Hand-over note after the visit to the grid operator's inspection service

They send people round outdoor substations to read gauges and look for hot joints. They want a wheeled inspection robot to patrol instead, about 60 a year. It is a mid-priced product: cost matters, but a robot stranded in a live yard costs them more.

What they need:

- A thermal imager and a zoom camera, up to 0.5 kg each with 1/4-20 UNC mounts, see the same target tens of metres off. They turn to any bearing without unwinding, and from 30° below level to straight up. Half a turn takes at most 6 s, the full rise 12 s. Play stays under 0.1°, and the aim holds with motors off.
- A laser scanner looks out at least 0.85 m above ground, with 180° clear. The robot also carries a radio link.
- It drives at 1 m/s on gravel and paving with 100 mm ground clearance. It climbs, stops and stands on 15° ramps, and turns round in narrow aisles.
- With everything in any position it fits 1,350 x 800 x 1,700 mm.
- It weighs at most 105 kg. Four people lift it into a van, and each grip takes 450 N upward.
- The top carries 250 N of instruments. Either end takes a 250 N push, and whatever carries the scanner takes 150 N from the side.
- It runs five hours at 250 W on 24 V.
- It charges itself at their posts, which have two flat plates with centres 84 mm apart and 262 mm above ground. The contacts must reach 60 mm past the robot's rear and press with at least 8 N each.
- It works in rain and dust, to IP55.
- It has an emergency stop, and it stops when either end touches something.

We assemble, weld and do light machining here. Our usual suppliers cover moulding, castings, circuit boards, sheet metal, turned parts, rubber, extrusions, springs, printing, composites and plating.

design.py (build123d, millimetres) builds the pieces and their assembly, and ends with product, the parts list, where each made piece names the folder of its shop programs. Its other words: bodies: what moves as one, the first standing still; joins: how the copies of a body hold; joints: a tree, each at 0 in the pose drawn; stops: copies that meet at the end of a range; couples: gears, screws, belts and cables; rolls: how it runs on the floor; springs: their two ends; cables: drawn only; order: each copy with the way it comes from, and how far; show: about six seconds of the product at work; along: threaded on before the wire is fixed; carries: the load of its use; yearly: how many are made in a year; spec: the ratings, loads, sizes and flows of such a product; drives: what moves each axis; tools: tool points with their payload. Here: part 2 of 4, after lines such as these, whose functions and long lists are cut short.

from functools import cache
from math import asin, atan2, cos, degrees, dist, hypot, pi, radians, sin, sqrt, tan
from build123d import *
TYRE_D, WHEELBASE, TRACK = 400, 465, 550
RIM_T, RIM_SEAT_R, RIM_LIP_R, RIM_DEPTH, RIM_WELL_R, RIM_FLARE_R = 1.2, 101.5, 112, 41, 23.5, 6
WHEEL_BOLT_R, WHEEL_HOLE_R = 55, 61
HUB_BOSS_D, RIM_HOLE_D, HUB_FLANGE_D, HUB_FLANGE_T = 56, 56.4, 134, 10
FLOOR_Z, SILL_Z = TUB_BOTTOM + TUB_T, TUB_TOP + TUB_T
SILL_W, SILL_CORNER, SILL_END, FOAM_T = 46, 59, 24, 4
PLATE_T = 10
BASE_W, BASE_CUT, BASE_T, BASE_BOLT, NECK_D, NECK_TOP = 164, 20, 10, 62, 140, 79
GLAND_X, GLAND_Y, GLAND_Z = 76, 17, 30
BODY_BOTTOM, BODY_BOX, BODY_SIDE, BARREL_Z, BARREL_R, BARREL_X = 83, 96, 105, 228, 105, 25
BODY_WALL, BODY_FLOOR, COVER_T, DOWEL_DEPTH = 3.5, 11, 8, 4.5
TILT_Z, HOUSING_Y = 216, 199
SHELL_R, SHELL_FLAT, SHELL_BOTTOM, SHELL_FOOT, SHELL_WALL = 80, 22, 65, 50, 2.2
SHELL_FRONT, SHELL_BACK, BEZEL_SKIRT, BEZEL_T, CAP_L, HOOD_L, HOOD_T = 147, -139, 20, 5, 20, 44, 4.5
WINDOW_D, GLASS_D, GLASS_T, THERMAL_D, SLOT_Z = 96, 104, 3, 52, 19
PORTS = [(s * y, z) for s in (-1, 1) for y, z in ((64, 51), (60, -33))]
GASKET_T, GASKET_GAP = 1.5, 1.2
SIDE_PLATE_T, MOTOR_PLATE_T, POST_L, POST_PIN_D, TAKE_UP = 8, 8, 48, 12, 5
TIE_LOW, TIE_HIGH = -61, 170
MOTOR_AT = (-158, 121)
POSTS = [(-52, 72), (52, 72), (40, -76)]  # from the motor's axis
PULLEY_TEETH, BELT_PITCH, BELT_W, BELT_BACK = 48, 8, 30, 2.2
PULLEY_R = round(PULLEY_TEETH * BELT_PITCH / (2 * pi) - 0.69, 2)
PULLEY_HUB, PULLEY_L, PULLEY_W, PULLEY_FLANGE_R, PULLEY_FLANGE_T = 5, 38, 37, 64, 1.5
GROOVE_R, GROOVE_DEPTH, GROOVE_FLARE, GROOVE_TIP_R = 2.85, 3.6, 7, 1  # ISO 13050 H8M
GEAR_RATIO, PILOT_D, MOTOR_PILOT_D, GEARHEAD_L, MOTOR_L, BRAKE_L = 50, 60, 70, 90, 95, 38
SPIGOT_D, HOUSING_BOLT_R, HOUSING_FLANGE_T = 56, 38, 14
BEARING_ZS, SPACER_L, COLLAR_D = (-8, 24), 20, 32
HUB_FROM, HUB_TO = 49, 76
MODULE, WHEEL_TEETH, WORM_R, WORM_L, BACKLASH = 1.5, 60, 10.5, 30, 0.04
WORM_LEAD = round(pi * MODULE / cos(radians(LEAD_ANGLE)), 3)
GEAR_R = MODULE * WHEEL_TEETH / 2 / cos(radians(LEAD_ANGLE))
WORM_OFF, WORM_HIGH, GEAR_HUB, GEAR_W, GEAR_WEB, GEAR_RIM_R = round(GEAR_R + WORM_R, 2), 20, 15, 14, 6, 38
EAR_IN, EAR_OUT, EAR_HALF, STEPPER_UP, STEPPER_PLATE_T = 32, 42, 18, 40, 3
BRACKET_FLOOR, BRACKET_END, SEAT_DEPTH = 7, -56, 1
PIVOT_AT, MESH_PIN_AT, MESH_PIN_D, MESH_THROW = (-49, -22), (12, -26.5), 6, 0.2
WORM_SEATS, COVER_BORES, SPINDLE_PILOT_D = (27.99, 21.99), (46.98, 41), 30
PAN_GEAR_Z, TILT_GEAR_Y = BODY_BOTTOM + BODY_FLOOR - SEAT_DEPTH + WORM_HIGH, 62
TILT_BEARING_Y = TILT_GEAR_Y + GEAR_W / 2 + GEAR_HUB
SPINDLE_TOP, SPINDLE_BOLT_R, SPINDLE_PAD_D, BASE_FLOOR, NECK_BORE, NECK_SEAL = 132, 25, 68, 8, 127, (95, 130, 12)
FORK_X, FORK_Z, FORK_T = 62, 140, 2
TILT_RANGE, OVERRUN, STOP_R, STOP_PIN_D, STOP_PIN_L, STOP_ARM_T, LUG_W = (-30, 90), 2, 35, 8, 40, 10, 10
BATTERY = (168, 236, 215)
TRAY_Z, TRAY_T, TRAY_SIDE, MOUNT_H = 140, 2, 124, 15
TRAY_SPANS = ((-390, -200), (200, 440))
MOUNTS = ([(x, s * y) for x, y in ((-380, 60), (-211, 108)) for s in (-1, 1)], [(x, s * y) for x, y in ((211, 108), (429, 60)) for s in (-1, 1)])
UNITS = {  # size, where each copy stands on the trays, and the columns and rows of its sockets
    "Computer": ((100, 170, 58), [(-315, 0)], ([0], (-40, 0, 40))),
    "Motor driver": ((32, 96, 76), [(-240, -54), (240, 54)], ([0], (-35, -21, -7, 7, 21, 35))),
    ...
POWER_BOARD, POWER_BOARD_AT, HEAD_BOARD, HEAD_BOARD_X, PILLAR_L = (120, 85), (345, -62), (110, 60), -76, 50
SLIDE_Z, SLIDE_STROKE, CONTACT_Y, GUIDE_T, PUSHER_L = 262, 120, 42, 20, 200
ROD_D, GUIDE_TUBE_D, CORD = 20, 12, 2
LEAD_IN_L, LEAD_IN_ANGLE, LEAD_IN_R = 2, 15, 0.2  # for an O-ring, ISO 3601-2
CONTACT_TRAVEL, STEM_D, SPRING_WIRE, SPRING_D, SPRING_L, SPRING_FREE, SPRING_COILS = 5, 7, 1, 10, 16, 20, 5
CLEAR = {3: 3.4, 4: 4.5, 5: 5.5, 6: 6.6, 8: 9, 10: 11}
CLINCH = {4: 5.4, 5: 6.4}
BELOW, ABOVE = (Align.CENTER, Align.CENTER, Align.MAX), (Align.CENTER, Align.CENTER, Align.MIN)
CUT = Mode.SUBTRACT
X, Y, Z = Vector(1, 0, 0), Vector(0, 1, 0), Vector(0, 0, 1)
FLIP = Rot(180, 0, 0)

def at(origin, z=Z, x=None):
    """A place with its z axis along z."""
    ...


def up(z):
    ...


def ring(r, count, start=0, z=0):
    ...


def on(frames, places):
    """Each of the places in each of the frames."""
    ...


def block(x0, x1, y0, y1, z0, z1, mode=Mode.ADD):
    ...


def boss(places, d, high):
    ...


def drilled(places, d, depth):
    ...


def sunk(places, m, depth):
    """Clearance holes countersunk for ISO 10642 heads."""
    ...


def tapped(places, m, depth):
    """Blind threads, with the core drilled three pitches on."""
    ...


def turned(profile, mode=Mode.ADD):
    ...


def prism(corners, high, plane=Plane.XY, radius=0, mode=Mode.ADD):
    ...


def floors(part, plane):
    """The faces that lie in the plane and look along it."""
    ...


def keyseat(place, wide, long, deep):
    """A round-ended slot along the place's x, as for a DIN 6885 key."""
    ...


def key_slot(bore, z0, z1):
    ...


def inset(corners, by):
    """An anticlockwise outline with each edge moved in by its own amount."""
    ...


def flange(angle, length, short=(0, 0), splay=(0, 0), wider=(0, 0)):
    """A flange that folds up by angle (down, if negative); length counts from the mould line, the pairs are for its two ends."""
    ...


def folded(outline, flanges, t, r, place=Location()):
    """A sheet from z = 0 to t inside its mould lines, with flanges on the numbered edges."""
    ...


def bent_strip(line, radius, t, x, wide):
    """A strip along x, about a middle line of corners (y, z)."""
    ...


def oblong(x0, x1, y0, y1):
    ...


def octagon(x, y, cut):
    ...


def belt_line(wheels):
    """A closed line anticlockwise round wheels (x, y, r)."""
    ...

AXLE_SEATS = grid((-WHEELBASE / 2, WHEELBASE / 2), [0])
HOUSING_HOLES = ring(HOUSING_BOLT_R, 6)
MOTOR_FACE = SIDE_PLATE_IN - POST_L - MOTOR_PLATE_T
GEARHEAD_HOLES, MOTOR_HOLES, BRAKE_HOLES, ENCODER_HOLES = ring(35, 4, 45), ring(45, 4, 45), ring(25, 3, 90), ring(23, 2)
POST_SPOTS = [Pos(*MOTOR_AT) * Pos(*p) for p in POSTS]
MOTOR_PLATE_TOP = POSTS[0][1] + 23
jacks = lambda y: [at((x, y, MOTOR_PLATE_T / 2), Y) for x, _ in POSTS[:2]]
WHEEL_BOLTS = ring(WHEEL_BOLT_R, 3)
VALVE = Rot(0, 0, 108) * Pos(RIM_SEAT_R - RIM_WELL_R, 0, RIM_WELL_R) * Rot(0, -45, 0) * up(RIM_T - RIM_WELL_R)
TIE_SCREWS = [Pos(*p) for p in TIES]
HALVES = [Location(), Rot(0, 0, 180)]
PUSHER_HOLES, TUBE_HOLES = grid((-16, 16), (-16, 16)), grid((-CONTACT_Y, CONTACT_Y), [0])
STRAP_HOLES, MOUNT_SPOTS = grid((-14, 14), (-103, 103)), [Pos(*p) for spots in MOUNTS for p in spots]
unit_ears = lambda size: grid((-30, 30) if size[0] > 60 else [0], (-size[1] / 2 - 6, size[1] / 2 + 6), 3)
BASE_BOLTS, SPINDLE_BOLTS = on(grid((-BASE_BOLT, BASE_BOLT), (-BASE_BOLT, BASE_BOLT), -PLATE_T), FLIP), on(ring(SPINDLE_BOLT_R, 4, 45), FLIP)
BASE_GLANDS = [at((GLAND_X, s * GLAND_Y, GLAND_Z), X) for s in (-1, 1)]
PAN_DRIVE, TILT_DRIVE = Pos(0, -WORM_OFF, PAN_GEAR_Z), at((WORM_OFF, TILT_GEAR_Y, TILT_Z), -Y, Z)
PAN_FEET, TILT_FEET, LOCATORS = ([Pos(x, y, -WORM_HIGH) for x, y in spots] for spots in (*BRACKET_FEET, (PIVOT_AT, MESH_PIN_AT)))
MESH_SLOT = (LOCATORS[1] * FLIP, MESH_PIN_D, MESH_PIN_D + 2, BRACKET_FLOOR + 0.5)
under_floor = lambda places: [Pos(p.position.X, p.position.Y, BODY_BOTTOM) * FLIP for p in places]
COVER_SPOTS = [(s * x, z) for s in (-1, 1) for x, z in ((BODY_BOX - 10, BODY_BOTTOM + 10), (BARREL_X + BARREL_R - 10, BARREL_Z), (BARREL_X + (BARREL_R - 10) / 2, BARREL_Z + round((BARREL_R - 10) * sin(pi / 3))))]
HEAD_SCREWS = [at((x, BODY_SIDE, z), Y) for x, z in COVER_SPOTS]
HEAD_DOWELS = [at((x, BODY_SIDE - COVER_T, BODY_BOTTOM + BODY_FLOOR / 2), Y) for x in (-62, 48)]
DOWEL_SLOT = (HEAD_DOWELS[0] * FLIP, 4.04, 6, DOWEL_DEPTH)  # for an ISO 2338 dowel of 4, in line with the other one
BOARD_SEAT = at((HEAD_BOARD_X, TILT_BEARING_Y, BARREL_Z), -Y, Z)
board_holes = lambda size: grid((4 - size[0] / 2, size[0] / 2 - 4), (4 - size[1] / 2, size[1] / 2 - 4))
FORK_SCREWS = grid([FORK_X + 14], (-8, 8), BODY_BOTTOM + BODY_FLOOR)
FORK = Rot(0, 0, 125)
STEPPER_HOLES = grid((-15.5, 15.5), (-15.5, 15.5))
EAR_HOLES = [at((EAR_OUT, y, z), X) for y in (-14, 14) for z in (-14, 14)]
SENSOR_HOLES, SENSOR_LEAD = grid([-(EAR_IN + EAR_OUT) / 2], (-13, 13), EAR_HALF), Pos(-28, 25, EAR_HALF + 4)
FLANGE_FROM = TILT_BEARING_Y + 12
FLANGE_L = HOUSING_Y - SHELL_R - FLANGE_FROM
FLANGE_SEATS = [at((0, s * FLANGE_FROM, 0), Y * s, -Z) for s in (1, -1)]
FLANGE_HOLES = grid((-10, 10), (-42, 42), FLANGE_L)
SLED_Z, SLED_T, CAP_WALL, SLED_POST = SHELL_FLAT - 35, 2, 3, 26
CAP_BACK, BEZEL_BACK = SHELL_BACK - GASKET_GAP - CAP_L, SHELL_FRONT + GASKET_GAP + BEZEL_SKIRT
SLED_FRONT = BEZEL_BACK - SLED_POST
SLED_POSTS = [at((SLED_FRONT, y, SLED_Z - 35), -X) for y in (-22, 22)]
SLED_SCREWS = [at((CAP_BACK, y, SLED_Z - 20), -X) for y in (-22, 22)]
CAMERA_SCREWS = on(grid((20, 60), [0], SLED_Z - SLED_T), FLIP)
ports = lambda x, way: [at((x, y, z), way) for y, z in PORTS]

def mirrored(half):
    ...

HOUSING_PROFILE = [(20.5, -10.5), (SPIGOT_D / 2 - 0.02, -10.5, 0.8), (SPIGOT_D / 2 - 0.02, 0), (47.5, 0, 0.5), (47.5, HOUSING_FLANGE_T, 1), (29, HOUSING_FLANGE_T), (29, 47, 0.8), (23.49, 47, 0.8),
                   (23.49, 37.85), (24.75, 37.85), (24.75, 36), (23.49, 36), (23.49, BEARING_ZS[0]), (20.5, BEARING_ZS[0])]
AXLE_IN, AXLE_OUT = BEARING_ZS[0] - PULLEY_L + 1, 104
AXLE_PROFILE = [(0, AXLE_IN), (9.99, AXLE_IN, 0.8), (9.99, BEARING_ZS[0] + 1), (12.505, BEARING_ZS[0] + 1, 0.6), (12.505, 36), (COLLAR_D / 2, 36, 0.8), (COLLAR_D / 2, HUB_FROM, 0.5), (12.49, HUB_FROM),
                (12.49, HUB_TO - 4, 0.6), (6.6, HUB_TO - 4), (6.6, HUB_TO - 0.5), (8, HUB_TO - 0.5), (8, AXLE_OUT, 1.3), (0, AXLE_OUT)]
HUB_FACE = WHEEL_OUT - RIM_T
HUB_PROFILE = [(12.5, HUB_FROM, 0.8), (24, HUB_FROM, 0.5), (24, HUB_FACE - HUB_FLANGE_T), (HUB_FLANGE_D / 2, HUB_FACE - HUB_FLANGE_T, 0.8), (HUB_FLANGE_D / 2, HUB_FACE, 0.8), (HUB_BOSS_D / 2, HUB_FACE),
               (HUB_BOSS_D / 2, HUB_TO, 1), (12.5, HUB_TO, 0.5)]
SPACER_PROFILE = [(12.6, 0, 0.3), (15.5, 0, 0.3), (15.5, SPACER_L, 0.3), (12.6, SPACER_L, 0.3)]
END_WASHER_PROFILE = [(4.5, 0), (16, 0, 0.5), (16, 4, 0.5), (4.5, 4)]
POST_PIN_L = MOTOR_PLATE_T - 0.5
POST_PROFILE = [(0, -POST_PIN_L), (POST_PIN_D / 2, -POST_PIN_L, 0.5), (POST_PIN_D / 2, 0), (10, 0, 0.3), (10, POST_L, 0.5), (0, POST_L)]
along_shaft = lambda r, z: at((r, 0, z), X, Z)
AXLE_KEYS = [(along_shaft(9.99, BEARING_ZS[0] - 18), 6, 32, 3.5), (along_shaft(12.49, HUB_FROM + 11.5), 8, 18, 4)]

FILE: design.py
@cache
def make_side_plate():
    """Legs above and below each axle spread its moment over the tub's wall."""
    axle, face, low, high = WHEELBASE / 2, Plane.XY.offset(-SIDE_PLATE_T), TIE_LOW - 10, TIE_HIGH + 10
    feet = [(-axle - 46, low), (46 - axle, low), (60 - axle, -46), (axle - 60, -46), (axle - 46, low), (axle + 46, low)]
    leg = [(axle + 46, 30), (axle + 11, high), (axle - 11, high), (axle - 30, 46)]
    with BuildPart() as plate:
        prism([*feet, *leg, (-44, 46), (-90, 208), (-226, 208), (-axle - 46, 40)], SIDE_PLATE_T, face, 10)
        prism(oblong(-186, 186, -30, 30), SIDE_PLATE_T, face, 22, CUT)
        prism([(-226, 54), (-146, 54), (-136, 66), (-76, 66), (-108, 178), (-198, 178)], SIDE_PLATE_T, face, 9, CUT)
        drilled(AXLE_SEATS, SPIGOT_D, SIDE_PLATE_T)
        drilled(on(AXLE_SEATS, HOUSING_HOLES) + TIE_SCREWS, 6, SIDE_PLATE_T)
        sunk(POST_SPOTS, 8, SIDE_PLATE_T)
    return plate.part


@cache
def make_motor_plate():
    """Its slots ride on the posts' pins; two jack screws bear on the upper pins and lift the motor to tension the belt."""
    with BuildPart() as plate:
        prism([(-38, -36), (32, -98), (56, -98), (44, 20), (68, 56), (68, MOTOR_PLATE_TOP), (36, MOTOR_PLATE_TOP), (26, 48), (-26, 48), (-36, MOTOR_PLATE_TOP), (-68, MOTOR_PLATE_TOP), (-68, 56), (-46, 20)], MOTOR_PLATE_T, radius=8)
        with BuildSketch():
            with Locations(POSTS):
                SlotCenterToCenter(2 * TAKE_UP, POST_PIN_D + 0.3, rotation=90)
        extrude(amount=MOTOR_PLATE_T, mode=CUT)
        drilled([up(MOTOR_PLATE_T)], PILOT_D, MOTOR_PLATE_T)
        drilled(on(up(MOTOR_PLATE_T), GEARHEAD_HOLES), CLEAR[6], MOTOR_PLATE_T)
        drilled(jacks(MOTOR_PLATE_TOP), 5, 16)
    return plate.part


@cache
def make_motor_post():
    with BuildPart() as post:
        turned(POST_PROFILE)
        tapped([up(-POST_PIN_L) * FLIP, up(POST_L)], 8, 20)
    return post.part


@cache
def make_bearing_housing():
    """Seats for two 6005 bearings, a DIN 472 circlip and a lip seal."""
    with BuildPart() as housing:
        turned(HOUSING_PROFILE)
        drilled(on(up(HOUSING_FLANGE_T), HOUSING_HOLES), CLEAR[6], HOUSING_FLANGE_T)
    return housing.part


@cache
def make_bearing_spacer():
    with BuildPart() as spacer:
        turned(SPACER_PROFILE)
    return spacer.part


@cache
def make_axle():
    with BuildPart() as axle:
        turned(AXLE_PROFILE)
        tapped([up(AXLE_IN) * FLIP], 8, 18)
        for seat in AXLE_KEYS:
            keyseat(*seat)
    return axle.part


@cache
def make_hub():
    with BuildPart() as hub:
        turned(HUB_PROFILE)
        key_slot(25, HUB_FROM, HUB_TO)
        drilled(on(up(HUB_FACE), WHEEL_BOLTS), 10, HUB_FLANGE_T)
        drilled(ring(45, 3, 39, HUB_FACE) + ring(45, 3, 81, HUB_FACE), 25, HUB_FLANGE_T)
    return hub.part


@cache
def make_end_washer():
    with BuildPart() as washer:
        turned(END_WASHER_PROFILE)
    return washer.part


def rim_line(off, start=RIM_HOLE_D / 2):
    """The rim's section in the XZ plane, off from its tyre side."""
    well, flare, lip = RIM_WELL_R - off, RIM_FLARE_R + off, RIM_DEPTH - RIM_T + off
    seat = RIM_SEAT_R - off
    with BuildLine(Plane.XZ, mode=Mode.PRIVATE) as line:
        Line((start, off), (seat - well, off))
        RadiusArc((seat - well, off), (seat, RIM_WELL_R), -well)
        Line((seat, RIM_WELL_R), (seat, lip - flare))
        RadiusArc((seat, lip - flare), (seat + flare, lip), flare)
        Line((seat + flare, lip), (RIM_LIP_R, lip))
    return line.wire()


@cache
def make_inner_rim():
    """Half of an 8 inch rim; the two are seam-welded airtight below the well."""
    inner, outer = rim_line(0), rim_line(RIM_T)
    with BuildPart() as rim:
        revolve(Face(Wire([*inner.edges(), *outer.edges(), Edge.make_line(inner @ 0, outer @ 0), Edge.make_line(inner @ 1, outer @ 1)])), Axis.Z)
        drilled(on(up(RIM_T), WHEEL_BOLTS), CLEAR[10], RIM_T)
        drilled(ring(WHEEL_HOLE_R, 5, 0, RIM_T)[1:], 8.5, RIM_T)
    return rim.part


@cache
def make_outer_rim():
    with BuildPart() as rim:
        add(make_inner_rim())
        drilled([VALVE * up(4)], 11.5, 12)  # TR412 valve
    return rim.part


def head_outline(off=0, floor=0):
    """The body as seen from the side: a barrel on a box, drawn in by off."""
    with BuildSketch(Plane.XZ, mode=Mode.PRIVATE) as sketch:
        with Locations((0, BARREL_Z)):
            SlotCenterToCenter(2 * BARREL_X, 2 * (BARREL_R - off))
        with Locations((0, BODY_BOTTOM + floor)):
            Rectangle(2 * (BODY_BOX - off), BARREL_Z - BODY_BOTTOM - floor, align=(Align.CENTER, Align.MIN))
        fillet(sketch.vertices().group_by(Axis.Y)[0], 5)
        fillet([v for v in sketch.vertices() if BODY_BOTTOM + 40 < v.Y < BARREL_Z - 40], 5 + off)
    return sketch.sketch


def head_room():
    """The room inside the body, round its screw bosses."""
    with BuildSketch(Plane.XZ, mode=Mode.PRIVATE) as sketch:
        add(Plane.XZ.to_local_coords(head_outline(BODY_WALL, BODY_FLOOR)))
        for x, z in COVER_SPOTS:
            way = Vector(x - BARREL_X * x / abs(x), z - BARREL_Z).normalized() if z >= BARREL_Z else Vector(x / abs(x), 0)
            with Locations(Vector(x, z) + way * 8):
                SlotCenterToCenter(16, 15, rotation=degrees(atan2(way.Y, way.X)), mode=CUT)
        fillet([v for v in sketch.vertices() if any(7.4 < dist((v.X, v.Y), p) < 11 and (abs(v.Y - BODY_BOTTOM - BODY_FLOOR) < 0.01 or dist((v.X, v.Y), p) > 8) for p in COVER_SPOTS)], 3)
    return sketch.sketch


@cache
def head_casting(stock=0):
    with BuildPart() as body:
        extrude(head_outline(), BODY_SIDE - COVER_T + stock, both=True)
        extrude(head_room(), BODY_SIDE, both=True, mode=CUT)
    return body.part


BRACKET_SEAT = (at(((BRACKET_END + EAR_OUT) / 2, COVER_T - BODY_SIDE, PAN_GEAR_Z - WORM_HIGH + 10), -Y), 20, EAR_OUT - BRACKET_END + 22, 60)


@cache
def make_head_body():
    floor = BODY_BOTTOM + BODY_FLOOR
    with BuildPart() as body:
        add(head_casting())
        drilled([up(floor)], SPIGOT_D, BODY_FLOOR)
        drilled(on(up(floor), HOUSING_HOLES), 6, BODY_FLOOR)
        keyseat(*BRACKET_SEAT)
        sunk(under_floor(on(PAN_DRIVE, PAN_FEET) + on(FORK, FORK_SCREWS)), 5, BODY_FLOOR)
        drilled(under_floor(on(PAN_DRIVE, LOCATORS)), 4, BODY_FLOOR)
        tapped(on(HALVES, on(HEAD_SCREWS, up(-COVER_T))), 5, 14)
        drilled(on(HALVES, HEAD_DOWELS), 4, 9)
    return body.part


COVER_SEAT = at((0, BODY_SIDE, TILT_Z), Y)
COVER_PADS, PIN_PADS, BOARD_PADS = on(TILT_DRIVE, TILT_FEET), on(TILT_DRIVE, LOCATORS), on(BOARD_SEAT, board_holes(HEAD_BOARD))
BOSS_FACE, LUG_TURN = TILT_BEARING_Y - 3, (TILT_RANGE[1] - TILT_RANGE[0]) / 2 + OVERRUN + degrees(asin((STOP_PIN_D + LUG_W) / 2 / STOP_R))


@cache
def cover_casting(stock=0):
    inner, web = BODY_SIDE - COVER_T, BODY_SIDE - BODY_WALL
    with BuildPart() as cover:
        extrude(head_outline().moved(Pos(0, inner - stock, 0)), COVER_T + stock, dir=Y)
        fillet(cover.edges().group_by(Axis.Y)[-1], 3.5)
        extrude(head_room().moved(Pos(0, web, 0)), 10, dir=-Y, mode=CUT)
        with BuildSketch(Plane(at((0, web, TILT_Z), -Y, Z))) as lugs:  # the stops of the tilt
            Circle(29)
            with Locations([Rot(0, 0, s * LUG_TURN) * Pos(STOP_R - 5, 0) for s in (-1, 1)]):
                RectangleRounded(24, LUG_W, 2)
            fillet([v for v in lugs.vertices() if hypot(v.X, v.Y) < 30 and abs(v.Y) > 1], 1.5)
        extrude(amount=web - TILT_BEARING_Y)
        boss([at((0, web, TILT_Z), -Y)], 58, web - BOSS_FACE + stock)
        for pads, d in ((COVER_PADS, 13), (PIN_PADS, 10)):
            boss([at((p.position.X, web, p.position.Z), -Y) for p in pads], d, web - TILT_GEAR_Y - WORM_HIGH + stock)
        boss([at((p.position.X, web, p.position.Z), -Y) for p in BOARD_PADS], 8, web - TILT_BEARING_Y + stock)
        fillet(floors(cover, Plane.XZ.offset(-web)).edges(), 1)
        drilled([COVER_SEAT], 38, 40)
    return cover.part


@cache
def make_side_cover():
    """One casting for both sides: the left carries the tilt drive and the head board; the right stops the tilt, and slides off the shaft with its bearing."""
    with BuildPart() as cover:
        add(cover_casting())
        drilled([COVER_SEAT], COVER_BORES[0], BODY_SIDE - TILT_BEARING_Y)  # 6005 bearing and lip seal
        drilled([COVER_SEAT], COVER_BORES[1], 40)
        with Locations(COVER_SEAT):
            Cone(COVER_BORES[0] / 2, COVER_BORES[0] / 2 + 0.5, 0.5, align=BELOW, mode=CUT)
        sunk(HEAD_SCREWS, 5, COVER_T)
        drilled([HEAD_DOWELS[1] * FLIP], 4, DOWEL_DEPTH)  # this dowel places the cover, and the one in the slot keeps it from turning
        keyseat(*DOWEL_SLOT)
        drilled(PIN_PADS, 4, 8)
        tapped(COVER_PADS, 5, 12)
        tapped(BOARD_PADS, 3, 8)
    return cover.part


@cache
def base_casting(stock=0):
    with BuildPart() as base:
        prism(octagon(BASE_W / 2, BASE_W / 2, BASE_CUT), BASE_T + stock, Plane.XY.offset(-stock), 6)
        boss([up(BASE_T)], NECK_D, NECK_TOP - BASE_T)
        prism(oblong(40, GLAND_X, -33, 33), GLAND_Z + 16 - BASE_T, Plane.XY.offset(BASE_T), 3)
        prism(oblong(-21, 21, 50, NECK_D / 2 + 5), 28, Plane.XY.offset(BASE_T), 3)  # pad for the rating plate
        against_neck = [e for e in base.edges() if all(abs(dist((p.X, p.Y), (0, 0)) - NECK_D / 2) < 0.01 for p in (e @ 0, e @ 0.5, e @ 1)) and BASE_T + 1 < e.center().Z < GLAND_Z + 17]
        fillet(against_neck, 1)
        fillet([e for wire in floors(base, Plane.XY.offset(BASE_T))[0].inner_wires() for e in wire.edges()], 1.5)
        drilled([up(NECK_TOP)], NECK_BORE, NECK_TOP - BASE_FLOOR + 1)
        boss([up(0)], SPINDLE_PAD_D, BASE_FLOOR + stock)
        fillet(floors(base, Plane.XY.offset(BASE_FLOOR - 1)).edges(), 0.8)
    return base.part


@cache
def make_pan_base():
    with BuildPart() as base:
        add(base_casting())
        drilled([up(NECK_TOP)], *NECK_SEAL[1:])  # lip seal
        drilled([up(BASE_FLOOR)], SPINDLE_PILOT_D, BASE_FLOOR)
        drilled(on(BASE_BOLTS, up(-PLATE_T)), 8, BASE_T)
        sunk(SPINDLE_BOLTS, 6, BASE_FLOOR)
        drilled(BASE_GLANDS, 16, 22)  # M16 x 1.5 for cable glands
    return base.part


SPINDLE_COLLAR, GEAR_TOP = BODY_BOTTOM - 36, PAN_GEAR_Z + GEAR_W / 2
SPINDLE_PROFILE = [(6.5, 3), (14.98, 3, 0.5), (14.98, BASE_FLOOR), (32, BASE_FLOOR, 0.5), (32, BASE_FLOOR + 9, 0.5), (COLLAR_D / 2, BASE_FLOOR + 9), (COLLAR_D / 2, SPINDLE_COLLAR, 0.8), (12.495, SPINDLE_COLLAR),
                   (12.495, GEAR_TOP - 3.5), (11.4, GEAR_TOP - 3.5), (11.4, GEAR_TOP - 0.5), (12.495, GEAR_TOP - 0.5), (12.495, SPINDLE_TOP, 1), (6.5, SPINDLE_TOP)]
GEAR_L = GEAR_HUB + GEAR_W
SPINDLE_KEYS = [(along_shaft(12.5, GEAR_TOP - GEAR_L + 13.5), 8, 18, 4)]
SHAFT_END, SHAFT_COLLAR, SHAFT_HOLE_Y = FLANGE_FROM + FLANGE_L + 3, TILT_GEAR_Y - GEAR_W / 2, -23
SHAFT_PROFILE = [(5, -SHAFT_END, 0.8), (9.99, -SHAFT_END, 0.8), (9.99, 1 - FLANGE_FROM), (12.49, 1 - FLANGE_FROM, 0.6), (12.49, SHAFT_COLLAR - 8), (15, SHAFT_COLLAR - 8, 0.5), (15, SHAFT_COLLAR, 0.5), (12.49, SHAFT_COLLAR),
                 (12.49, FLANGE_FROM - 1, 0.6), (9.99, FLANGE_FROM - 1), (9.99, SHAFT_END, 0.8), (5, SHAFT_END, 0.8)]
STOP_ARM_Y, STOP_PIN = SPACER_L - TILT_BEARING_Y, Rot(0, 0, 180 + sum(TILT_RANGE) / 2) * Pos(STOP_R, 0)
SHAFT_KEYS = [(along_shaft(12.5, y), 8, 18, 4) for y in (TILT_BEARING_Y - GEAR_L / 2, STOP_ARM_Y + 9)] + [(along_shaft(9.99, s * (FLANGE_FROM + 13)), 6, 20, 3.5) for s in (1, -1)]
SHAFT_SLOT = (along_shaft(12.5, SHAFT_HOLE_Y), 9, 34, 11)  # the cameras' plugs, 7 x 3, turn here into the bore
FLANGE_PROFILE = [(10, 0, 0.6), (COLLAR_D / 2, 0, 0.6), (COLLAR_D / 2, 11), (55, 11, 1), (55, FLANGE_L, 0.5), (14.95, FLANGE_L), (14.95, FLANGE_L + 4, 0.5), (10, FLANGE_L + 4)]
SET_SCREW = at((55, 0, 17), X)
GEAR_SET_SCREW, ARM_SET_SCREW = (at((0, 12.49, z), Y) for z in (-GEAR_L / 2, STOP_ARM_T / 2))
WORM_ROOT = WORM_R - 1.25 * MODULE
WORM_PROFILE = [(0, 1 - EAR_OUT), (4.003, 1 - EAR_OUT, 0.4), (4.003, -EAR_IN - 1), (6, -EAR_IN - 1), (6, -WORM_L / 2 - 8), (7.5, -WORM_L / 2 - 8), (7.5, -WORM_L / 2), (WORM_R + MODULE, -WORM_L / 2), (WORM_R + MODULE, WORM_L / 2),
                (7.5, WORM_L / 2), (7.5, EAR_OUT - 8), (6.005, EAR_OUT - 8), (6.005, EAR_OUT - 0.5, 0.4), (3.99, EAR_OUT - 0.5), (3.99, EAR_OUT + 22, 0.4), (0, EAR_OUT + 22)]
FLAT_R, FLAT_Z, FLAT_L = 3.5, EAR_OUT + 6.5, 6
worm_gap = lambda r: WORM_LEAD / 2 + BACKLASH + 2 * (r - WORM_R) * tan(radians(20))


@cache
def make_pan_spindle():
    with BuildPart() as spindle:
        turned(SPINDLE_PROFILE)
        drilled(on(up(BASE_FLOOR), SPINDLE_BOLTS), 6, 9)
        drilled([at((COLLAR_D / 2, 0, GLAND_Z - 4), X)], 12, COLLAR_D)  # cable way
        keyseat(*SPINDLE_KEYS[0])
    return spindle.part


@cache
def make_tilt_shaft():
    with BuildPart() as shaft:
        turned(SHAFT_PROFILE)
        for seat in (*SHAFT_KEYS, SHAFT_SLOT):
            keyseat(*seat)
    return shaft.part


@cache
def make_stop_arm():
    """Keyed to the tilt shaft; its pin meets a lug of the right cover just outside each end of the range."""
    with BuildPart() as arm:
        extrude(Face(belt_line([(0, 0, 21), (STOP_PIN.position.X, STOP_PIN.position.Y, 11)])), STOP_ARM_T, dir=Z)
        drilled([up(STOP_ARM_T)], 25, STOP_ARM_T)
        key_slot(25, 0, STOP_ARM_T)
        drilled([STOP_PIN * up(STOP_ARM_T)], STOP_PIN_D, STOP_ARM_T)
        drilled([ARM_SET_SCREW * up(10)], 5, 12)
    return arm.part


@cache
def make_tilt_flange():
    with BuildPart() as disc:
        turned(FLANGE_PROFILE)
        key_slot(20, 0, FLANGE_L + 4)
        drilled(FLANGE_HOLES, CLEAR[5], 12)
        drilled(on(FLANGE_HOLES, up(-12) * FLIP), 9.5, 5.5)
        drilled([SET_SCREW], 5.5, 27)
        drilled([SET_SCREW], 5, 45)
    return disc.part


@cache
def make_worm():
    """One start, right-handed; it runs in grease."""
    tip = WORM_R + MODULE + 0.5
    section = Wire.make_polygon([(r, 0, s * worm_gap(r) / 2) for r, s in ((WORM_ROOT, -1), (tip, -1), (tip, 1), (WORM_ROOT, 1))])
    one_turn = Solid.sweep(Face(section), Wire([Edge.make_helix(WORM_LEAD, WORM_LEAD, WORM_R)]), is_frenet=True)
    with BuildPart() as worm:
        turned(WORM_PROFILE)
        block(FLAT_R, 5, -4, 4, FLAT_Z - FLAT_L / 2, FLAT_Z + FLAT_L / 2, CUT)  # for the pulley's set screw
        for k in range(-4, 4):
            add(up(k * WORM_LEAD) * one_turn, mode=CUT, clean=False)
    return worm.part


@cache
def make_worm_bracket():
    """It swings on a dowel; an eccentric pin in its slot sets the mesh, and three screws clamp it."""
    with BuildPart() as bracket:
        prism(oblong(BRACKET_END, EAR_OUT, -33, EAR_HALF), BRACKET_FLOOR, Plane.XY.offset(-WORM_HIGH))
        for s in (-1, 1):
            block(s * EAR_IN, s * EAR_OUT, -EAR_HALF, EAR_HALF, -WORM_HIGH, EAR_HALF)
        near, far = at((EAR_OUT, 0, 0), X), at((-EAR_IN, 0, 0), X)
        drilled([near], WORM_SEATS[0], 8)  # 6001 bearing
        drilled([near], 25, 12)
        drilled([far], WORM_SEATS[1], 8.2)  # 608 bearing, on a shim that is chosen to leave no end float
        drilled([far], 18, 10)
        for places, d in ((PAN_FEET, 5), (TILT_FEET, CLEAR[5]), (LOCATORS[:1], 4)):
            drilled(on(places, up(BRACKET_FLOOR)), d, BRACKET_FLOOR)
        keyseat(*MESH_SLOT)
        tapped(EAR_HOLES + SENSOR_HOLES, 3, 6)
    return bracket.part


@cache
def make_stepper_plate():
    """Also holds the worm's larger bearing in its seat; the slots tension the belt."""
    face = Plane.YZ.offset(EAR_OUT)
    with BuildPart() as plate:
        prism(oblong(-22, 22, -18.5, STEPPER_UP + 22), STEPPER_PLATE_T, face, 3)
        with BuildSketch(face):
            Circle(12)
            with Locations((0, STEPPER_UP)):
                SlotCenterToCenter(2, 23, rotation=90)
                with Locations(STEPPER_HOLES):
                    SlotCenterToCenter(2, CLEAR[3], rotation=90)
        extrude(amount=STEPPER_PLATE_T, mode=CUT)
        drilled(on(EAR_HOLES, up(STEPPER_PLATE_T)), CLEAR[3], STEPPER_PLATE_T)
    return plate.part

@cache
def make_slip_ring_fork():
    floor = BODY_BOTTOM + BODY_FLOOR
    with BuildPart() as fork:
        folded(oblong(-15, 15, floor, FORK_Z + FORK_T), {0: flange(90, 21), 2: flange(-90, FORK_X + 14)}, FORK_T, FORK_T, at((FORK_X, 0, 0), X, Y))
        drilled(on(FORK_SCREWS, up(FORK_T)), CLINCH[5], FORK_T)
        drilled([up(FORK_Z + FORK_T)], 9.2, FORK_T)
    return fork.part


def shell_outline(off=0):
    """A camera housing's section: a half round on a chamfered box, drawn in by off."""
    box = inset([(-SHELL_FOOT, -SHELL_BOTTOM), (SHELL_FOOT, -SHELL_BOTTOM), (SHELL_R, -SHELL_FLAT), (SHELL_R, SHELL_FLAT), (-SHELL_R, SHELL_FLAT), (-SHELL_R, -SHELL_FLAT)], [off, off, off, 0, off, off])
    with BuildSketch(mode=Mode.PRIVATE) as sketch:
        with BuildLine():
            Polyline(*box[4:], *box[:4])
            ThreePointArc(box[3], (0, SHELL_FLAT + SHELL_R - off), box[4])
        make_face()
        fillet([v for v in sketch.vertices() if v.Y < 0], max(6 - off, 3.5))
    return sketch.sketch


def shell_room(wall):
    """The room inside it, round the four screw ports and the thick flanks."""
    with BuildSketch(mode=Mode.PRIVATE) as sketch:
        add(shell_outline(wall))
        for y, z in PORTS:
            way = (Vector(y, z - SHELL_FLAT) if z > 0 else Vector((SHELL_BOTTOM - SHELL_FLAT) * y / abs(y), SHELL_FOOT - SHELL_R)).normalized()
            with Locations(Vector(y, z) + way * 8):
                SlotCenterToCenter(16, 9, rotation=degrees(atan2(way.Y, way.X)), mode=CUT)
        with Locations([(s * SHELL_R, 4) for s in (-1, 1)]):
            RectangleRounded(11, 40, 2, mode=CUT)
    return sketch.sketch


@cache
def shell_section():
    with BuildSketch(mode=Mode.PRIVATE) as sketch:
        add(shell_outline())
        add(shell_room(SHELL_WALL), mode=CUT)
        with Locations([(s * SHELL_R, SLOT_Z) for s in (-1, 1)]):
            RectangleRounded(6, 4, 0.5, mode=CUT)  # groove for a sun shield
    return sketch.sketch


across = lambda x, sketch: Plane.YZ.offset(x) * sketch
flange_on = lambda side: Pos(0, -side * HOUSING_Y, 0) * FLANGE_SEATS[side < 0]


def housing_tube(side):
    extrude(across(SHELL_BACK, shell_section()), SHELL_FRONT - SHELL_BACK, dir=X)
    tapped(ports(SHELL_FRONT, X) + ports(SHELL_BACK, -X), 4, 12)
    drilled([flange_on(side) * up(FLANGE_L) * FLIP], 30, 6)
    drilled(on(flange_on(side), on(FLANGE_HOLES, FLIP)), 5, 6)


@cache
def make_left_housing():
    with BuildPart() as tube:
        housing_tube(1)
    return tube.part


@cache
def make_right_housing():
    with BuildPart() as tube:
        housing_tube(-1)
    return tube.part


BEZEL_FACE = BEZEL_BACK + BEZEL_T
WINDOW = at((BEZEL_BACK, 0, SHELL_FLAT), X)


@cache
def bezel_casting():
    top = SHELL_FLAT + SHELL_R
    with BuildPart() as bezel:
        extrude(across(BEZEL_BACK - BEZEL_SKIRT, shell_outline()), BEZEL_SKIRT + BEZEL_T + HOOD_L, dir=X)
        extrude(across(BEZEL_BACK, cap_pocket()), BEZEL_SKIRT, dir=-X, mode=CUT)
        fillet(floors(bezel, Plane(WINDOW * FLIP)).edges(), 1)
        prism([(BEZEL_FACE, -top), (BEZEL_FACE + HOOD_L + 5, -top), (BEZEL_FACE + HOOD_L + 5, top + 14), (BEZEL_FACE, -SHELL_FLAT + 4)], 200, Plane.XZ.offset(-100), mode=CUT)
        extrude(across(BEZEL_FACE, shell_outline(HOOD_T)), HOOD_L, dir=X, mode=CUT)
        fillet([e for e in floors(bezel, Plane.YZ.offset(BEZEL_FACE)).edges() if e.center().Z > SHELL_FLAT], 1)
        drilled([WINDOW * FLIP], GLASS_D + 1, GLASS_T)
        fillet(floors(bezel, Plane(WINDOW * up(GLASS_T) * FLIP)).edges(), 0.5)
        drilled([WINDOW * up(BEZEL_T)], WINDOW_D, BEZEL_T)
        boss(on(SLED_POSTS, FLIP), 11, SLED_POST)  # they carry the front of the camera's sled
        fillet([e for e in floors(bezel, Plane(WINDOW * FLIP)).edges().filter_by(GeomType.CIRCLE) if e.is_closed and e.radius < 6], 1.5)
    return bezel.part


@cache
def make_bezel():
    with BuildPart() as bezel:
        add(bezel_casting())
        drilled(ports(BEZEL_FACE, X), CLEAR[4], BEZEL_T + BEZEL_SKIRT)
        tapped(SLED_POSTS, 4, 10)
    return bezel.part


@cache
def cap_casting():
    with BuildPart() as cap:
        extrude(across(CAP_BACK, shell_outline()), CAP_L, dir=X)
        chamfer(cap.edges().group_by(Axis.X)[0], 1.5)
        extrude(across(CAP_BACK + CAP_WALL, cap_pocket()), CAP_L, dir=X, mode=CUT)
        fillet(floors(cap, Plane.YZ.offset(CAP_BACK + CAP_WALL)).edges(), 1)
    return cap.part


@cache
def make_rear_cap():
    with BuildPart() as cap:
        add(cap_casting())
        drilled(ports(CAP_BACK, -X), CLEAR[4], CAP_L)
        drilled(SLED_SCREWS, CLEAR[4], CAP_WALL)
    return cap.part


@cache
def cap_pocket():
    room = shell_room(CAP_WALL)
    with BuildSketch(mode=Mode.PRIVATE) as sketch:
        add(room)
        fillet([v for v in sketch.vertices() if any(5 < dist((v.X, v.Y), p) < 9.5 for p in PORTS)], 3.5)
    return sketch.sketch


@cache
def make_housing_gasket():
    with BuildPart() as gasket:
        extrude(across(0, shell_outline()), GASKET_T, dir=X)
        extrude(across(0, cap_pocket()), GASKET_T, dir=X, mode=CUT)
        drilled(ports(GASKET_T, X), CLEAR[4], GASKET_T)
    return gasket.part


@cache
def make_camera_sled():
    """A channel that is screwed to the bezel at one end and to the rear cap at the other."""
    leg = flange(-90, 22, (2, 2))
    with BuildPart() as sled:
        folded(oblong(CAP_BACK + CAP_WALL, SLED_FRONT, -36, 36), {0: leg, 1: flange(-90, 43, (2, 2)), 2: leg, 3: flange(-90, 28, (2, 2))}, SLED_T, 2, up(SLED_Z - SLED_T))
        drilled(on(SLED_POSTS, up(SLED_T)), CLEAR[4], SLED_T)
        drilled(CAMERA_SCREWS, 7, SLED_T)
        drilled(on(SLED_SCREWS, up(-CAP_WALL)), CLINCH[4], SLED_T)
        prism(oblong(CAP_BACK + 30, -10, -18, 18), SLED_T, Plane.XY.offset(SLED_Z - SLED_T), 10, CUT)
    return sled.part


RING_PROFILE = [(THERMAL_D / 2 + 3.1, 0), (GLASS_D / 2, 0), (GLASS_D / 2, 3), (WINDOW_D / 2 - 0.5, 3), (WINDOW_D / 2 - 0.5, 4.5), (THERMAL_D / 2, 4.5, 1), (THERMAL_D / 2, 2), (THERMAL_D / 2 + 3.1, 2)]


@cache
def make_window_ring():
    with BuildPart() as holder:
        turned(RING_PROFILE)
    return holder.part


# Supply, electronics and charging slide

UNIT_SCREWS = [Pos(x, y, TRAY_Z) * p for size, spots, _ in UNITS.values() for x, y in spots for p in unit_ears(size)]
STANDOFFS = on(Pos(*POWER_BOARD_AT, TRAY_Z - TRAY_T), board_holes(POWER_BOARD))
BATTERY_Z = FLOOR_Z + TRAY_T
STRAP_W, STRAP_R, STRAP_HALF = 45, 4, BATTERY[0] / 2 + 2.5
STRAP_LINE = mirrored([(STRAP_HALF + 24, BATTERY_Z + TRAY_T / 2), (STRAP_HALF, BATTERY_Z + TRAY_T / 2), (STRAP_HALF, BATTERY_Z + BATTERY[2] + 0.75 * FOAM_T + TRAY_T / 2)])


def tray(k):
    x0, x1 = TRAY_SPANS[k]
    lip = flange(90, 14, (24, 24))
    folded(oblong(x0, x1, -TRAY_SIDE, TRAY_SIDE), {0: lip, 2: lip}, TRAY_T, 2, up(TRAY_Z - TRAY_T))
    for s in (-1, 1):
        tip, way = (x1, -1) if k else (x0, 1)
        prism([(tip, s * (TRAY_SIDE - 22)), (tip + way * 22, s * TRAY_SIDE), (tip, s * TRAY_SIDE)], TRAY_T, Plane.XY.offset(TRAY_Z - TRAY_T), mode=CUT)
    drilled([Pos(*p, TRAY_Z) for p in MOUNTS[k]], CLEAR[5], TRAY_T)
    drilled([p * up(-3) for p in UNIT_SCREWS if x0 < p.position.X < x1], CLINCH[4], TRAY_T)


@cache
def make_front_tray():
    with BuildPart() as sheet:
        tray(0)
        prism(oblong(-36, 36, -72, 72), TRAY_T, Plane(origin=(*UNITS["Computer"][1][0], TRAY_Z - TRAY_T)), 10, CUT)  # air for the computer's underside
    return sheet.part


@cache
def make_rear_tray():
    with BuildPart() as sheet:
        tray(1)
        drilled(on(STANDOFFS, up(TRAY_T)), 4.2, TRAY_T)
    return sheet.part


@cache
def make_battery_tray():
    half, lip = BATTERY[1] / 2 + TRAY_T + 2, flange(90, 25)
    with BuildPart() as sheet:
        folded(oblong(-half, half, -112, 112), {1: lip, 3: lip}, TRAY_T, 2, up(FLOOR_Z))
        drilled(on(up(BATTERY_Z), STRAP_HOLES), CLEAR[5], TRAY_T)
        prism(oblong(-90, 90, -60, 60), TRAY_T, Plane.XY.offset(FLOOR_Z), 20, CUT)
    return sheet.part


@cache
def make_battery_strap():
    """A hat section over the pack, drawn down on its rubber pad."""
    with BuildPart() as strap:
        bent_strip(STRAP_LINE, STRAP_R, TRAY_T, -STRAP_W / 2, STRAP_W)
        drilled(on(up(BATTERY_Z + TRAY_T), STRAP_HOLES), CLEAR[5], TRAY_T)
    return strap.part


@cache
def make_battery_pad():
    with BuildPart() as pad:
        prism(oblong(-22, 22, -76, 76), FOAM_T, Plane.XY.offset(BATTERY_Z + BATTERY[2]), 4)
    return pad.part


def circuit_board(size):
    prism(oblong(-size[0] / 2, size[0] / 2, -size[1] / 2, size[1] / 2), 1.6)
    drilled(on(up(1.6), board_holes(size)), 3.2, 1.6)


@cache
def make_power_board():
    with BuildPart() as board:
        circuit_board(POWER_BOARD)
    return board.part


@cache
def make_head_board():
    with BuildPart() as board:
        circuit_board(HEAD_BOARD)
    return board.part


@cache
def make_slide_guide():
    with BuildPart() as guide:
        prism(oblong(-CONTACT_Y - 14, CONTACT_Y + 14, -24, 24), GUIDE_T, Plane.XY.offset(-GUIDE_T), 6)
        for places, d in (([up(0)], ROD_D), (TUBE_HOLES, GUIDE_TUBE_D)):
            drilled(places, d + 0.2, GUIDE_T)
            drilled(places, d + 1.6 * CORD, 1.3 * CORD)  # O-ring, kept in by the wall
        drilled(PUSHER_HOLES, CLEAR[5], GUIDE_T)
    return guide.part


HEAD_FROM, HEAD_TO, ROD_SEAT, GUIDE_TUBE_WALL, GUIDE_TUBE_L = 5, 48, 22, 1, SLIDE_STROKE + 55
STEM_L, TERMINAL_L, BARREL_L = SPRING_L + 7, 28, 10
CONTACTS, TUBES = on(TUBE_HOLES, up(HEAD_TO + CONTACT_TRAVEL)), on(TUBE_HOLES, up(HEAD_FROM + 10))
CONTACT_PROFILE = [(0, -STEM_L - 8), (2.5, -STEM_L - 8, 0.5), (2.5, -STEM_L - 2), (1.9, -STEM_L - 2), (1.9, -STEM_L), (STEM_D / 2, -STEM_L, 0.3), (STEM_D / 2, 0), (10, 0), (10, 6, 2), (0, 6)]
GUIDE_TUBE_BORE, GUIDE_TUBE_TIP = GUIDE_TUBE_D - 2 * GUIDE_TUBE_WALL, GUIDE_TUBE_D - 2 * LEAD_IN_L * tan(radians(LEAD_IN_ANGLE))
GUIDE_TUBE_PROFILE = [(GUIDE_TUBE_BORE / 2, -GUIDE_TUBE_L), (GUIDE_TUBE_TIP / 2, -GUIDE_TUBE_L), (GUIDE_TUBE_D / 2, LEAD_IN_L - GUIDE_TUBE_L),
                      (GUIDE_TUBE_D / 2, -LEAD_IN_L), (GUIDE_TUBE_TIP / 2, 0), (GUIDE_TUBE_BORE / 2, 0)]
TERMINAL_PROFILE = [(0, -TERMINAL_L), (3, -TERMINAL_L, 0.3), (3, -10), (4.5, -10, 0.5), (4.5, 0, 0.2), (0, 0)]


@cache
def make_contact_head():
    with BuildPart() as head:
        prism(oblong(-58, 58, -20, 20), HEAD_TO - HEAD_FROM, Plane.XY.offset(HEAD_FROM), 12)
        chamfer(head.edges().group_by(Axis.Z)[-1], 4)
        drilled(TUBES, GUIDE_TUBE_D + 0.2, 10)
        drilled([up(HEAD_FROM) * FLIP], 20.3, 6)
        drilled([up(HEAD_TO)], CLEAR[8], HEAD_TO)
        drilled([up(HEAD_TO)], 17, HEAD_TO - ROD_SEAT)
        drilled(CONTACTS, SPRING_D + 1, SPRING_L)
        drilled(CONTACTS, STEM_D + 0.3, STEM_L)
        drilled(on(CONTACTS, up(-STEM_L)), 9.6, TERMINAL_L)
    return head.part


@cache
def make_guide_tube():
    """Both ends have a lead-in with rounded edges, so it fits either way round; it goes through its O-ring in silicone grease."""
    with BuildPart() as tube:
        turned(GUIDE_TUBE_PROFILE)
        fillet(tube.faces().filter_by(GeomType.CONE).edges().filter_by(GeomType.CIRCLE), LEAD_IN_R)
    return tube.part


@cache
def make_charging_contact():
    with BuildPart() as contact:
        turned(CONTACT_PROFILE)
    return contact.part


@cache
def make_contact_terminal():
    """The lead of 4 mm2 is soldered into its barrel and sleeved; screwed to the contact, it also holds that against its spring."""
    with BuildPart() as terminal:
        turned(TERMINAL_PROFILE)
        tapped([up(0)], 5, 9.5)
        drilled([up(-TERMINAL_L) * FLIP], 4, BARREL_L)
    return terminal.part


@cache
def make_contact_spring():
    with BuildPart() as spring:
        turned(oblong(SPRING_D / 2 - SPRING_WIRE, SPRING_D / 2, 0, SPRING_L))
    return spring.part


# Standard parts

HEADS = {"cap": {3: (5.5, 3), 4: (7, 4), 5: (8.5, 5), 6: (10, 6), 8: (13, 8)}, "button": {3: (5.7, 1.65), 4: (7.6, 2.2), 5: (9.5, 2.75), 6: (10.5, 3.3)}, "hex": {5: (8, 3.5), 8: (13, 5.3), 10: (16, 6.4)}}
NORMS = {"cap": "ISO4762", "button": "ISO7380", "sunk": "ISO10642", "hex": "ISO4017", "set": "ISO4026"}


def hexagon(flats, z0, z1, mode=Mode.ADD):
    with BuildSketch(Plane.XY.offset(z0)) as sketch:
        RegularPolygon(flats / 2, 6, major_radius=False)
    extrude(sketch.sketch, z1 - z0, mode=mode)


@cache
def screw(kind, m, long):
    d, high = HEADS.get(kind, {}).get(m, (m, 0))
    head = {"cap": [(m / 2, 0), (d / 2, 0), (d / 2, high, high / 10), (0, high)], "button": [(m / 2, 0), (d / 2, 0), (d / 2, 0.15 * high), (0.43 * d, 0.45 * high), (0.2 * d, high), (0, high)],
            "sunk": [(m / 2, -0.62 * m), (1.12 * m, 0), (0, 0)]}.get(kind, [(m / 2, 0), (0, 0)])
    with BuildPart() as part:
        turned([(0, -long), (m / 2, -long, 0.4), *head])
        if kind == "hex":
            hexagon(d, 0, high)
        else:
            hexagon((0.75 if kind == "cap" else 0.5) * m, high - 0.45 * m, high, CUT)
    return part.part


@cache
def nut(m, flats, high, collar=0):
    """The collar holds a nylon insert."""
    with BuildPart() as part:
        hexagon(flats, 0, high)
        turned([(m / 2, 0), (0.6 * flats, 0, 0.1 * flats), (0.6 * flats, high, 0.1 * flats), (m / 2, high)], Mode.INTERSECT)
        if collar:
            turned([(m / 2, high), (0.47 * flats, high), (0.4 * flats, high + collar), (m / 2, high + collar)])
    return part.part


@cache
def clinch_nut(m, d):
    with BuildPart() as part:
        turned([(m / 2, -0.9), (CLINCH[m] / 2, -0.9), (CLINCH[m] / 2, 0), (d / 2, 0), (d / 2, 2), (m / 2, 2)])
    return part.part


@cache
def o_ring(bore):
    with BuildPart() as part:
        Torus((bore + CORD) / 2, CORD / 2)
    return part.part


@cache
def sleeve(bore, d, z0, z1, edge=0, bore_edge=0):
    """A washer, bearing ring, insert, pin or pane."""
    outer, inner = ([c] * bool(c) for c in (edge, bore_edge))
    with BuildPart() as part:
        turned([(bore / 2, z0, *inner), (d / 2, z0, *outer), (d / 2, z1, *outer), (bore / 2, z1, *inner)])
    return part.part


@cache
def key(wide, high, long):
    with BuildPart() as part:
        with BuildSketch():
            SlotOverall(long - 0.1, wide - 0.02)
        extrude(amount=high)
    return part.part


@cache
def lip_seal(bore, d, wide):
    """The open side faces -z."""
    with BuildPart() as part:
        turned([(d / 2 - 1.5, 0), (d / 2, 0, 0.4), (d / 2, wide), (bore / 2 + 1, wide), (bore / 2, wide / 3), (bore / 2 + 1, 1), (bore / 2 + 2.5, 1), (bore / 2 + 2.5, wide - 2), (d / 2 - 1.5, wide - 2)])
    return part.part


@cache
def circlip():
    with BuildPart() as part:
        turned([(20.5, 0), (24.75, 0), (24.75, 1.75), (20.5, 1.75)])
        block(18, 26, -4, 4, 0, 1.75, CUT)
    return part.part


@cache
def gland(m, flats, high, bore, stub=8):
    with BuildPart() as part:
        turned([(0, -stub), (m / 2, -stub), (m / 2, 3.5), (0.4 * flats, 3.5), (0.4 * flats, 7), (0.5 * flats, 7), (0.5 * flats, high - 5), (0.4 * flats, high), (0, high)])
        hexagon(flats, 0, 3.5)
        hexagon(flats, 7, high - 7)
        drilled([up(high)], bore, high + stub)
    return part.part


# Bought units, modelled to their outside sizes


@cache
def revolved(*profile):
    with BuildPart() as part:
        turned(list(profile))
    return part.part


TYRE_INSIDE = [(106, 27), (124, 40), (152, 46), (178, 37), (190, 18), (192, 0)]


@cache
def make_tyre():
    """A ribbed, tubeless 4.00-8 tyre, whose beads are tight on their seats."""
    r, lip, bead = TYRE_D / 2, RIM_DEPTH - RIM_T, RIM_SEAT_R - 0.5
    with BuildPart() as tyre:
        with BuildSketch(Plane.XZ):
            with BuildLine():
                Spline((RIM_LIP_R + 0.5, lip), (124, 47), (152, 52), (180, 46), (r - 6, 30), (r, 0), tangents=((1, 1), (0, -1)))
                Line((r, 0), TYRE_INSIDE[-1])
                Spline(*TYRE_INSIDE, tangents=((1, 1), (0, -1)))
                Polyline(TYRE_INSIDE[0], (bead, 25), (bead, lip - RIM_FLARE_R))
                RadiusArc((bead, lip - RIM_FLARE_R), (bead + RIM_FLARE_R, lip), RIM_FLARE_R)
                Line((bead + RIM_FLARE_R, lip), (RIM_LIP_R + 0.5, lip))
            make_face()
            for spot, turn in (((r - 0.3, 7), 5), ((r - 2.6, 20), 16), ((r - 7.5, 32.5), 33)):  # tread grooves
                with Locations(spot):
                    Rectangle(7, 3.5, rotation=turn, mode=CUT)
            with Locations((184, 43.2), (171, 49.4)):  # ribs on the wall
                Circle(1.6)
            mirror(about=Plane.XZ)
        revolve(axis=Axis.Z)
    return tyre.part


@cache
def make_pulley():
    """A webbed pulley with two flanges; its grooves flare, and the tips of its teeth are rounded."""
    near, far, middle, rim = PULLEY_HUB, PULLEY_HUB + PULLEY_W, PULLEY_HUB + PULLEY_W / 2, PULLEY_R - GROOVE_DEPTH - 4
    centre = PULLEY_R - GROOVE_DEPTH + GROOVE_R
    groove = Face(belt_line([(centre, 0, GROOVE_R), (centre + 4, 0, GROOVE_R + 4 * sin(radians(GROOVE_FLARE)))]))
    with BuildPart() as pulley:
        with BuildSketch(Plane.XY.offset(near)) as teeth:
            Circle(PULLEY_R)
            with PolarLocations(0, PULLEY_TEETH):
                add(groove, mode=CUT)
            fillet([v for v in teeth.vertices() if hypot(v.X, v.Y) > PULLEY_R - 0.01], GROOVE_TIP_R)
            Circle(rim, mode=CUT)
        extrude(amount=PULLEY_W)
        for z in (near, far - PULLEY_FLANGE_T):
            turned(oblong(rim, PULLEY_FLANGE_R, z, z + PULLEY_FLANGE_T))
        turned([(10, 0, 0.6), (15.5, 0, 0.4), (15.5, near), (19, near), (19, middle - 3), (rim, middle - 3), (rim, middle + 3), (19, middle + 3), (19, PULLEY_L), (10, PULLEY_L, 0.5)])
        drilled(ring(36, 6, 30, far), 22, PULLEY_W)
        key_slot(20, 0, PULLEY_L)
    return pulley.part


BELT_WHEELS = [(-WHEELBASE / 2, 0, PULLEY_R), (WHEELBASE / 2, 0, PULLEY_R), (*MOTOR_AT, PULLEY_R)]
STEP_PULLEYS = (12.48, 6.11)  # outside radii of the 40 and 20 teeth, GT2
STEP_BELT_WHEELS = [(0, 0, STEP_PULLEYS[0]), (0, STEPPER_UP, STEP_PULLEYS[1])]
grown = lambda wheels, by: [(x, y, r + by) for x, y, r in wheels]


def belt(wheels, back, wide):
    """The belt's back; its teeth lie in the pulleys' grooves"""
    with BuildPart() as part:
        extrude(Face(belt_line(grown(wheels, back)), [belt_line(wheels)]), wide, dir=Z)
    return part.part


@cache
def step_pulley(r, teeth, bore, start=0):
    with BuildPart() as part:
        turned([(bore / 2, start), (7.5, start), (7.5, 10), (r + 1.5, 10), (r + 1.5, 11), (r, 11), (r, 18), (r + 1.5, 18), (r + 1.5, 19), (bore / 2, 19)])
        drilled(ring(r - 0.15, teeth, 0, 18), 1.1, 7)
        drilled([at((7.5, 0, 6.5), X)], 3, 7.5)
    return part.part


def square(side, z0, z1, radius=6):
    prism(oblong(-side / 2, side / 2, -side / 2, side / 2), z1 - z0, Plane.XY.offset(z0), radius)


CLAMP = at((12, 5, 14), Y)


@cache
def make_gearhead():
    with BuildPart() as case:
        boss([up(-GEARHEAD_L)], 80, GEARHEAD_L)
        square(82, -GEARHEAD_L, 22 - GEARHEAD_L)
        boss([up(0)], PILOT_D - 0.04, 3)
        drilled([up(3)], 25.4, GEARHEAD_L)
        drilled([up(-GEARHEAD_L) * FLIP], MOTOR_PILOT_D, 4)
        drilled([up(-GEARHEAD_L) * FLIP], 50, 30)
        drilled([up(-GEARHEAD_L) * CLAMP * up(40)], 10.5, 40)  # for the key of the clamp screw
        drilled(GEARHEAD_HOLES + on(up(-GEARHEAD_L) * FLIP, MOTOR_HOLES), 6, 14)
    return case.part


SHAFT_SHOULDER = BEARING_ZS[0] - 2 * PULLEY_HUB - PULLEY_W - MOTOR_FACE
GEARHEAD_KEY = (along_shaft(9.99, SHAFT_SHOULDER + 18), 6, 32, 3.5)


@cache
def make_gearhead_shaft():
    end = SHAFT_SHOULDER + PULLEY_L - 1
    with BuildPart() as shaft:
        turned([(0, 50.5 - GEARHEAD_L), (5.5, 50.5 - GEARHEAD_L), (5.5, 33 - GEARHEAD_L), (12.5, 33 - GEARHEAD_L), (12.5, SHAFT_SHOULDER), (9.99, SHAFT_SHOULDER), (9.99, end, 0.8), (0, end)])
        drilled([up(end)], 8, 20)
        keyseat(*GEARHEAD_KEY)
    return shaft.part


@cache
def make_gearhead_input():
    """The sun pinion, with a slit collar for the motor's shaft."""
    with BuildPart() as collar:
        turned([(0, 29), (7, 29), (7, 6), (19, 6), (19, 22), (12.5, 22), (12.5, 32.5), (5, 32.5), (5, 50), (0, 50)])
        block(0, 19, -0.75, 0.75, 6, 29, CUT)
        drilled([CLAMP * up(20)], 9.5, 20)
        drilled([CLAMP], CLEAR[5], 5)
        drilled([CLAMP], 5, 25)
    return collar.part


@cache
def make_drive_motor():
    with BuildPart() as case:
        square(82, -8, 0)
        boss([up(-MOTOR_L)], 78, MOTOR_L)
        boss([up(0)], MOTOR_PILOT_D - 0.04, 3)
        block(-14, 14, 36, 50, -70, -40)  # socket for the phases
        drilled([up(3)], 14.2, MOTOR_L + 3)
        drilled([up(-14)], 41, MOTOR_L - 28)
        drilled(MOTOR_HOLES, CLEAR[6], 8)
        drilled(on(up(-MOTOR_L) * FLIP, BRAKE_HOLES), 4, 12)
    return case.part


@cache
def make_brake():
    with BuildPart() as brake:
        turned([(7.1, 0), (31, 0), (31, 8), (29, 8), (29, 12), (31, 12), (31, BRAKE_L - 6, 1), (7.1, BRAKE_L - 6)])
        block(-4, 4, -45, -29, 14, 18)  # hand release
        drilled(on(up(BRAKE_L - 6), BRAKE_HOLES), CLEAR[4], BRAKE_L)
        drilled(on(up(BRAKE_L - 6), ENCODER_HOLES), 3, 9)
    return brake.part


@cache
def make_encoder():
    with BuildPart() as encoder:
        boss([up(0)], 36, 20)
        block(-27, 27, -5, 5, 0, 3)
        drilled([FLIP], 14.2, 14)
        drilled(on(up(3), ENCODER_HOLES), CLEAR[3], 3)
    return encoder.part


STEPPER_L = 62


@cache
def make_stepper():
    """NEMA 17, with its encoder behind."""
    with BuildPart() as case:
        prism(octagon(21, 21, 3), 48, Plane.XY.offset(-48))
        boss([up(-STEPPER_L)], 36, STEPPER_L)
        boss([up(0)], 22, 2)
        drilled([up(2)], 5.1, 50)
        drilled([up(-8)], 22.4, 32)
        drilled(STEPPER_HOLES, 3, 4.5)
    return case.part


@cache
def make_stepper_rotor():
    with BuildPart() as rotor:
        turned([(0, -47), (2.5, -47), (2.5, -39.8), (11, -39.8), (11, -8.2), (2.5, -8.2), (2.5, 22), (0, 22)])
        block(2, 3, -3, 3, 4, 22, CUT)
    return rotor.part


def wheel_gap(z):
    """The gap between two teeth at height z, as the worm's thread rolls it out."""
    def flank(depth, s):
        u, slope = WORM_R - depth, s * tan(radians(20))
        r = hypot(u, z)
        thread = WORM_LEAD * (atan2(z, u) / (2 * pi) + s / 4) - (r - WORM_R) * slope
        touch = -depth / (WORM_LEAD * z / (2 * pi * r * r) + slope * u / r)
        return Vector(GEAR_R + depth, touch, z).rotate(Axis.Z, degrees((thread - touch) / GEAR_R))

    root = WORM_R - sqrt((WORM_R + 1.5 * MODULE) ** 2 - z * z)
    sides = [[flank(root + (1.6 * MODULE - root) * k / 4, s) for k in range(5)] for s in (-1, 1)]
    return Wire([*(Edge.make_spline(side, parameters=list(range(5))) for side in sides), *(Edge.make_line(sides[0][k], sides[1][k]) for k in (0, -1))])


@cache
def make_worm_wheel():
    """Its throat wraps the worm, so that the teeth bear along a line."""
    face, web, end = GEAR_W / 2, GEAR_WEB / 2, -GEAR_W / 2 - GEAR_HUB
    cutter = Solid.make_loft([wheel_gap(k * (face + 0.2) / 2) for k in range(-2, 3)])
    with BuildPart() as wheel:
        turned([(12.5, end, 0.6), (17, end), (17, end + 2), (19, end + 2, 0.5), (19, -web), (GEAR_RIM_R, -web), (GEAR_RIM_R, -face), (GEAR_R + 1.5 * MODULE, -face),
                (GEAR_R + 1.5 * MODULE, face), (GEAR_RIM_R, face), (GEAR_RIM_R, web), (19, web), (19, face), (12.5, face, 0.6)])
        Torus(WORM_OFF, WORM_R - MODULE, mode=CUT)
        with Locations(ring(0, WHEEL_TEETH, 180 / WHEEL_TEETH)):
            add(cutter, mode=CUT, clean=False)
        key_slot(25, end, face)
        drilled([GEAR_SET_SCREW * up(8)], 5, 10)
    return wheel.part


@cache
def make_read_head():
    with BuildPart() as sensor:
        block(-EAR_OUT, -EAR_IN, -17, 17, EAR_HALF, EAR_HALF + 4)
        prism([(-EAR_OUT, 16), (-EAR_IN, 16), (-15, 31), (-23, 39)], 4, Plane.XY.offset(EAR_HALF))
        boss([Pos(-23.5, 31, GEAR_W / 2 + 0.5)], 9, EAR_HALF - GEAR_W / 2)
        drilled(on(SENSOR_HOLES, up(4)), CLEAR[3], 4)
    return sensor.part


@cache
def make_mesh_pin():
    with BuildPart() as pin:
        turned([(0, -7), (1.99, -7, 0.4), (1.99, 0), (0, 0)])
        with Locations((MESH_THROW, 0)):
            Cylinder(MESH_PIN_D / 2 - 0.01, BRACKET_FLOOR + 2, align=ABOVE)
        hexagon(3, BRACKET_FLOOR - 1, BRACKET_FLOOR + 2, CUT)
    return pin.part


@cache
def make_board_pillar():
    with BuildPart() as pillar:
        hexagon(5.5, 0, PILLAR_L)
        boss([up(-6)], 3, 6)
        drilled([up(PILLAR_L)], 3, 8)
    return pillar.part


@cache
def make_lock_nut():
    with BuildPart() as part:
        turned([(12.5, 0), (16, 0), (19, 2), (19, 7), (16.5, 7), (16.5, 10.5, 1), (12.5, 10.5)])
        with Locations(ring(19, 4)):
            Box(4, 5, 14, mode=CUT)
    return part.part
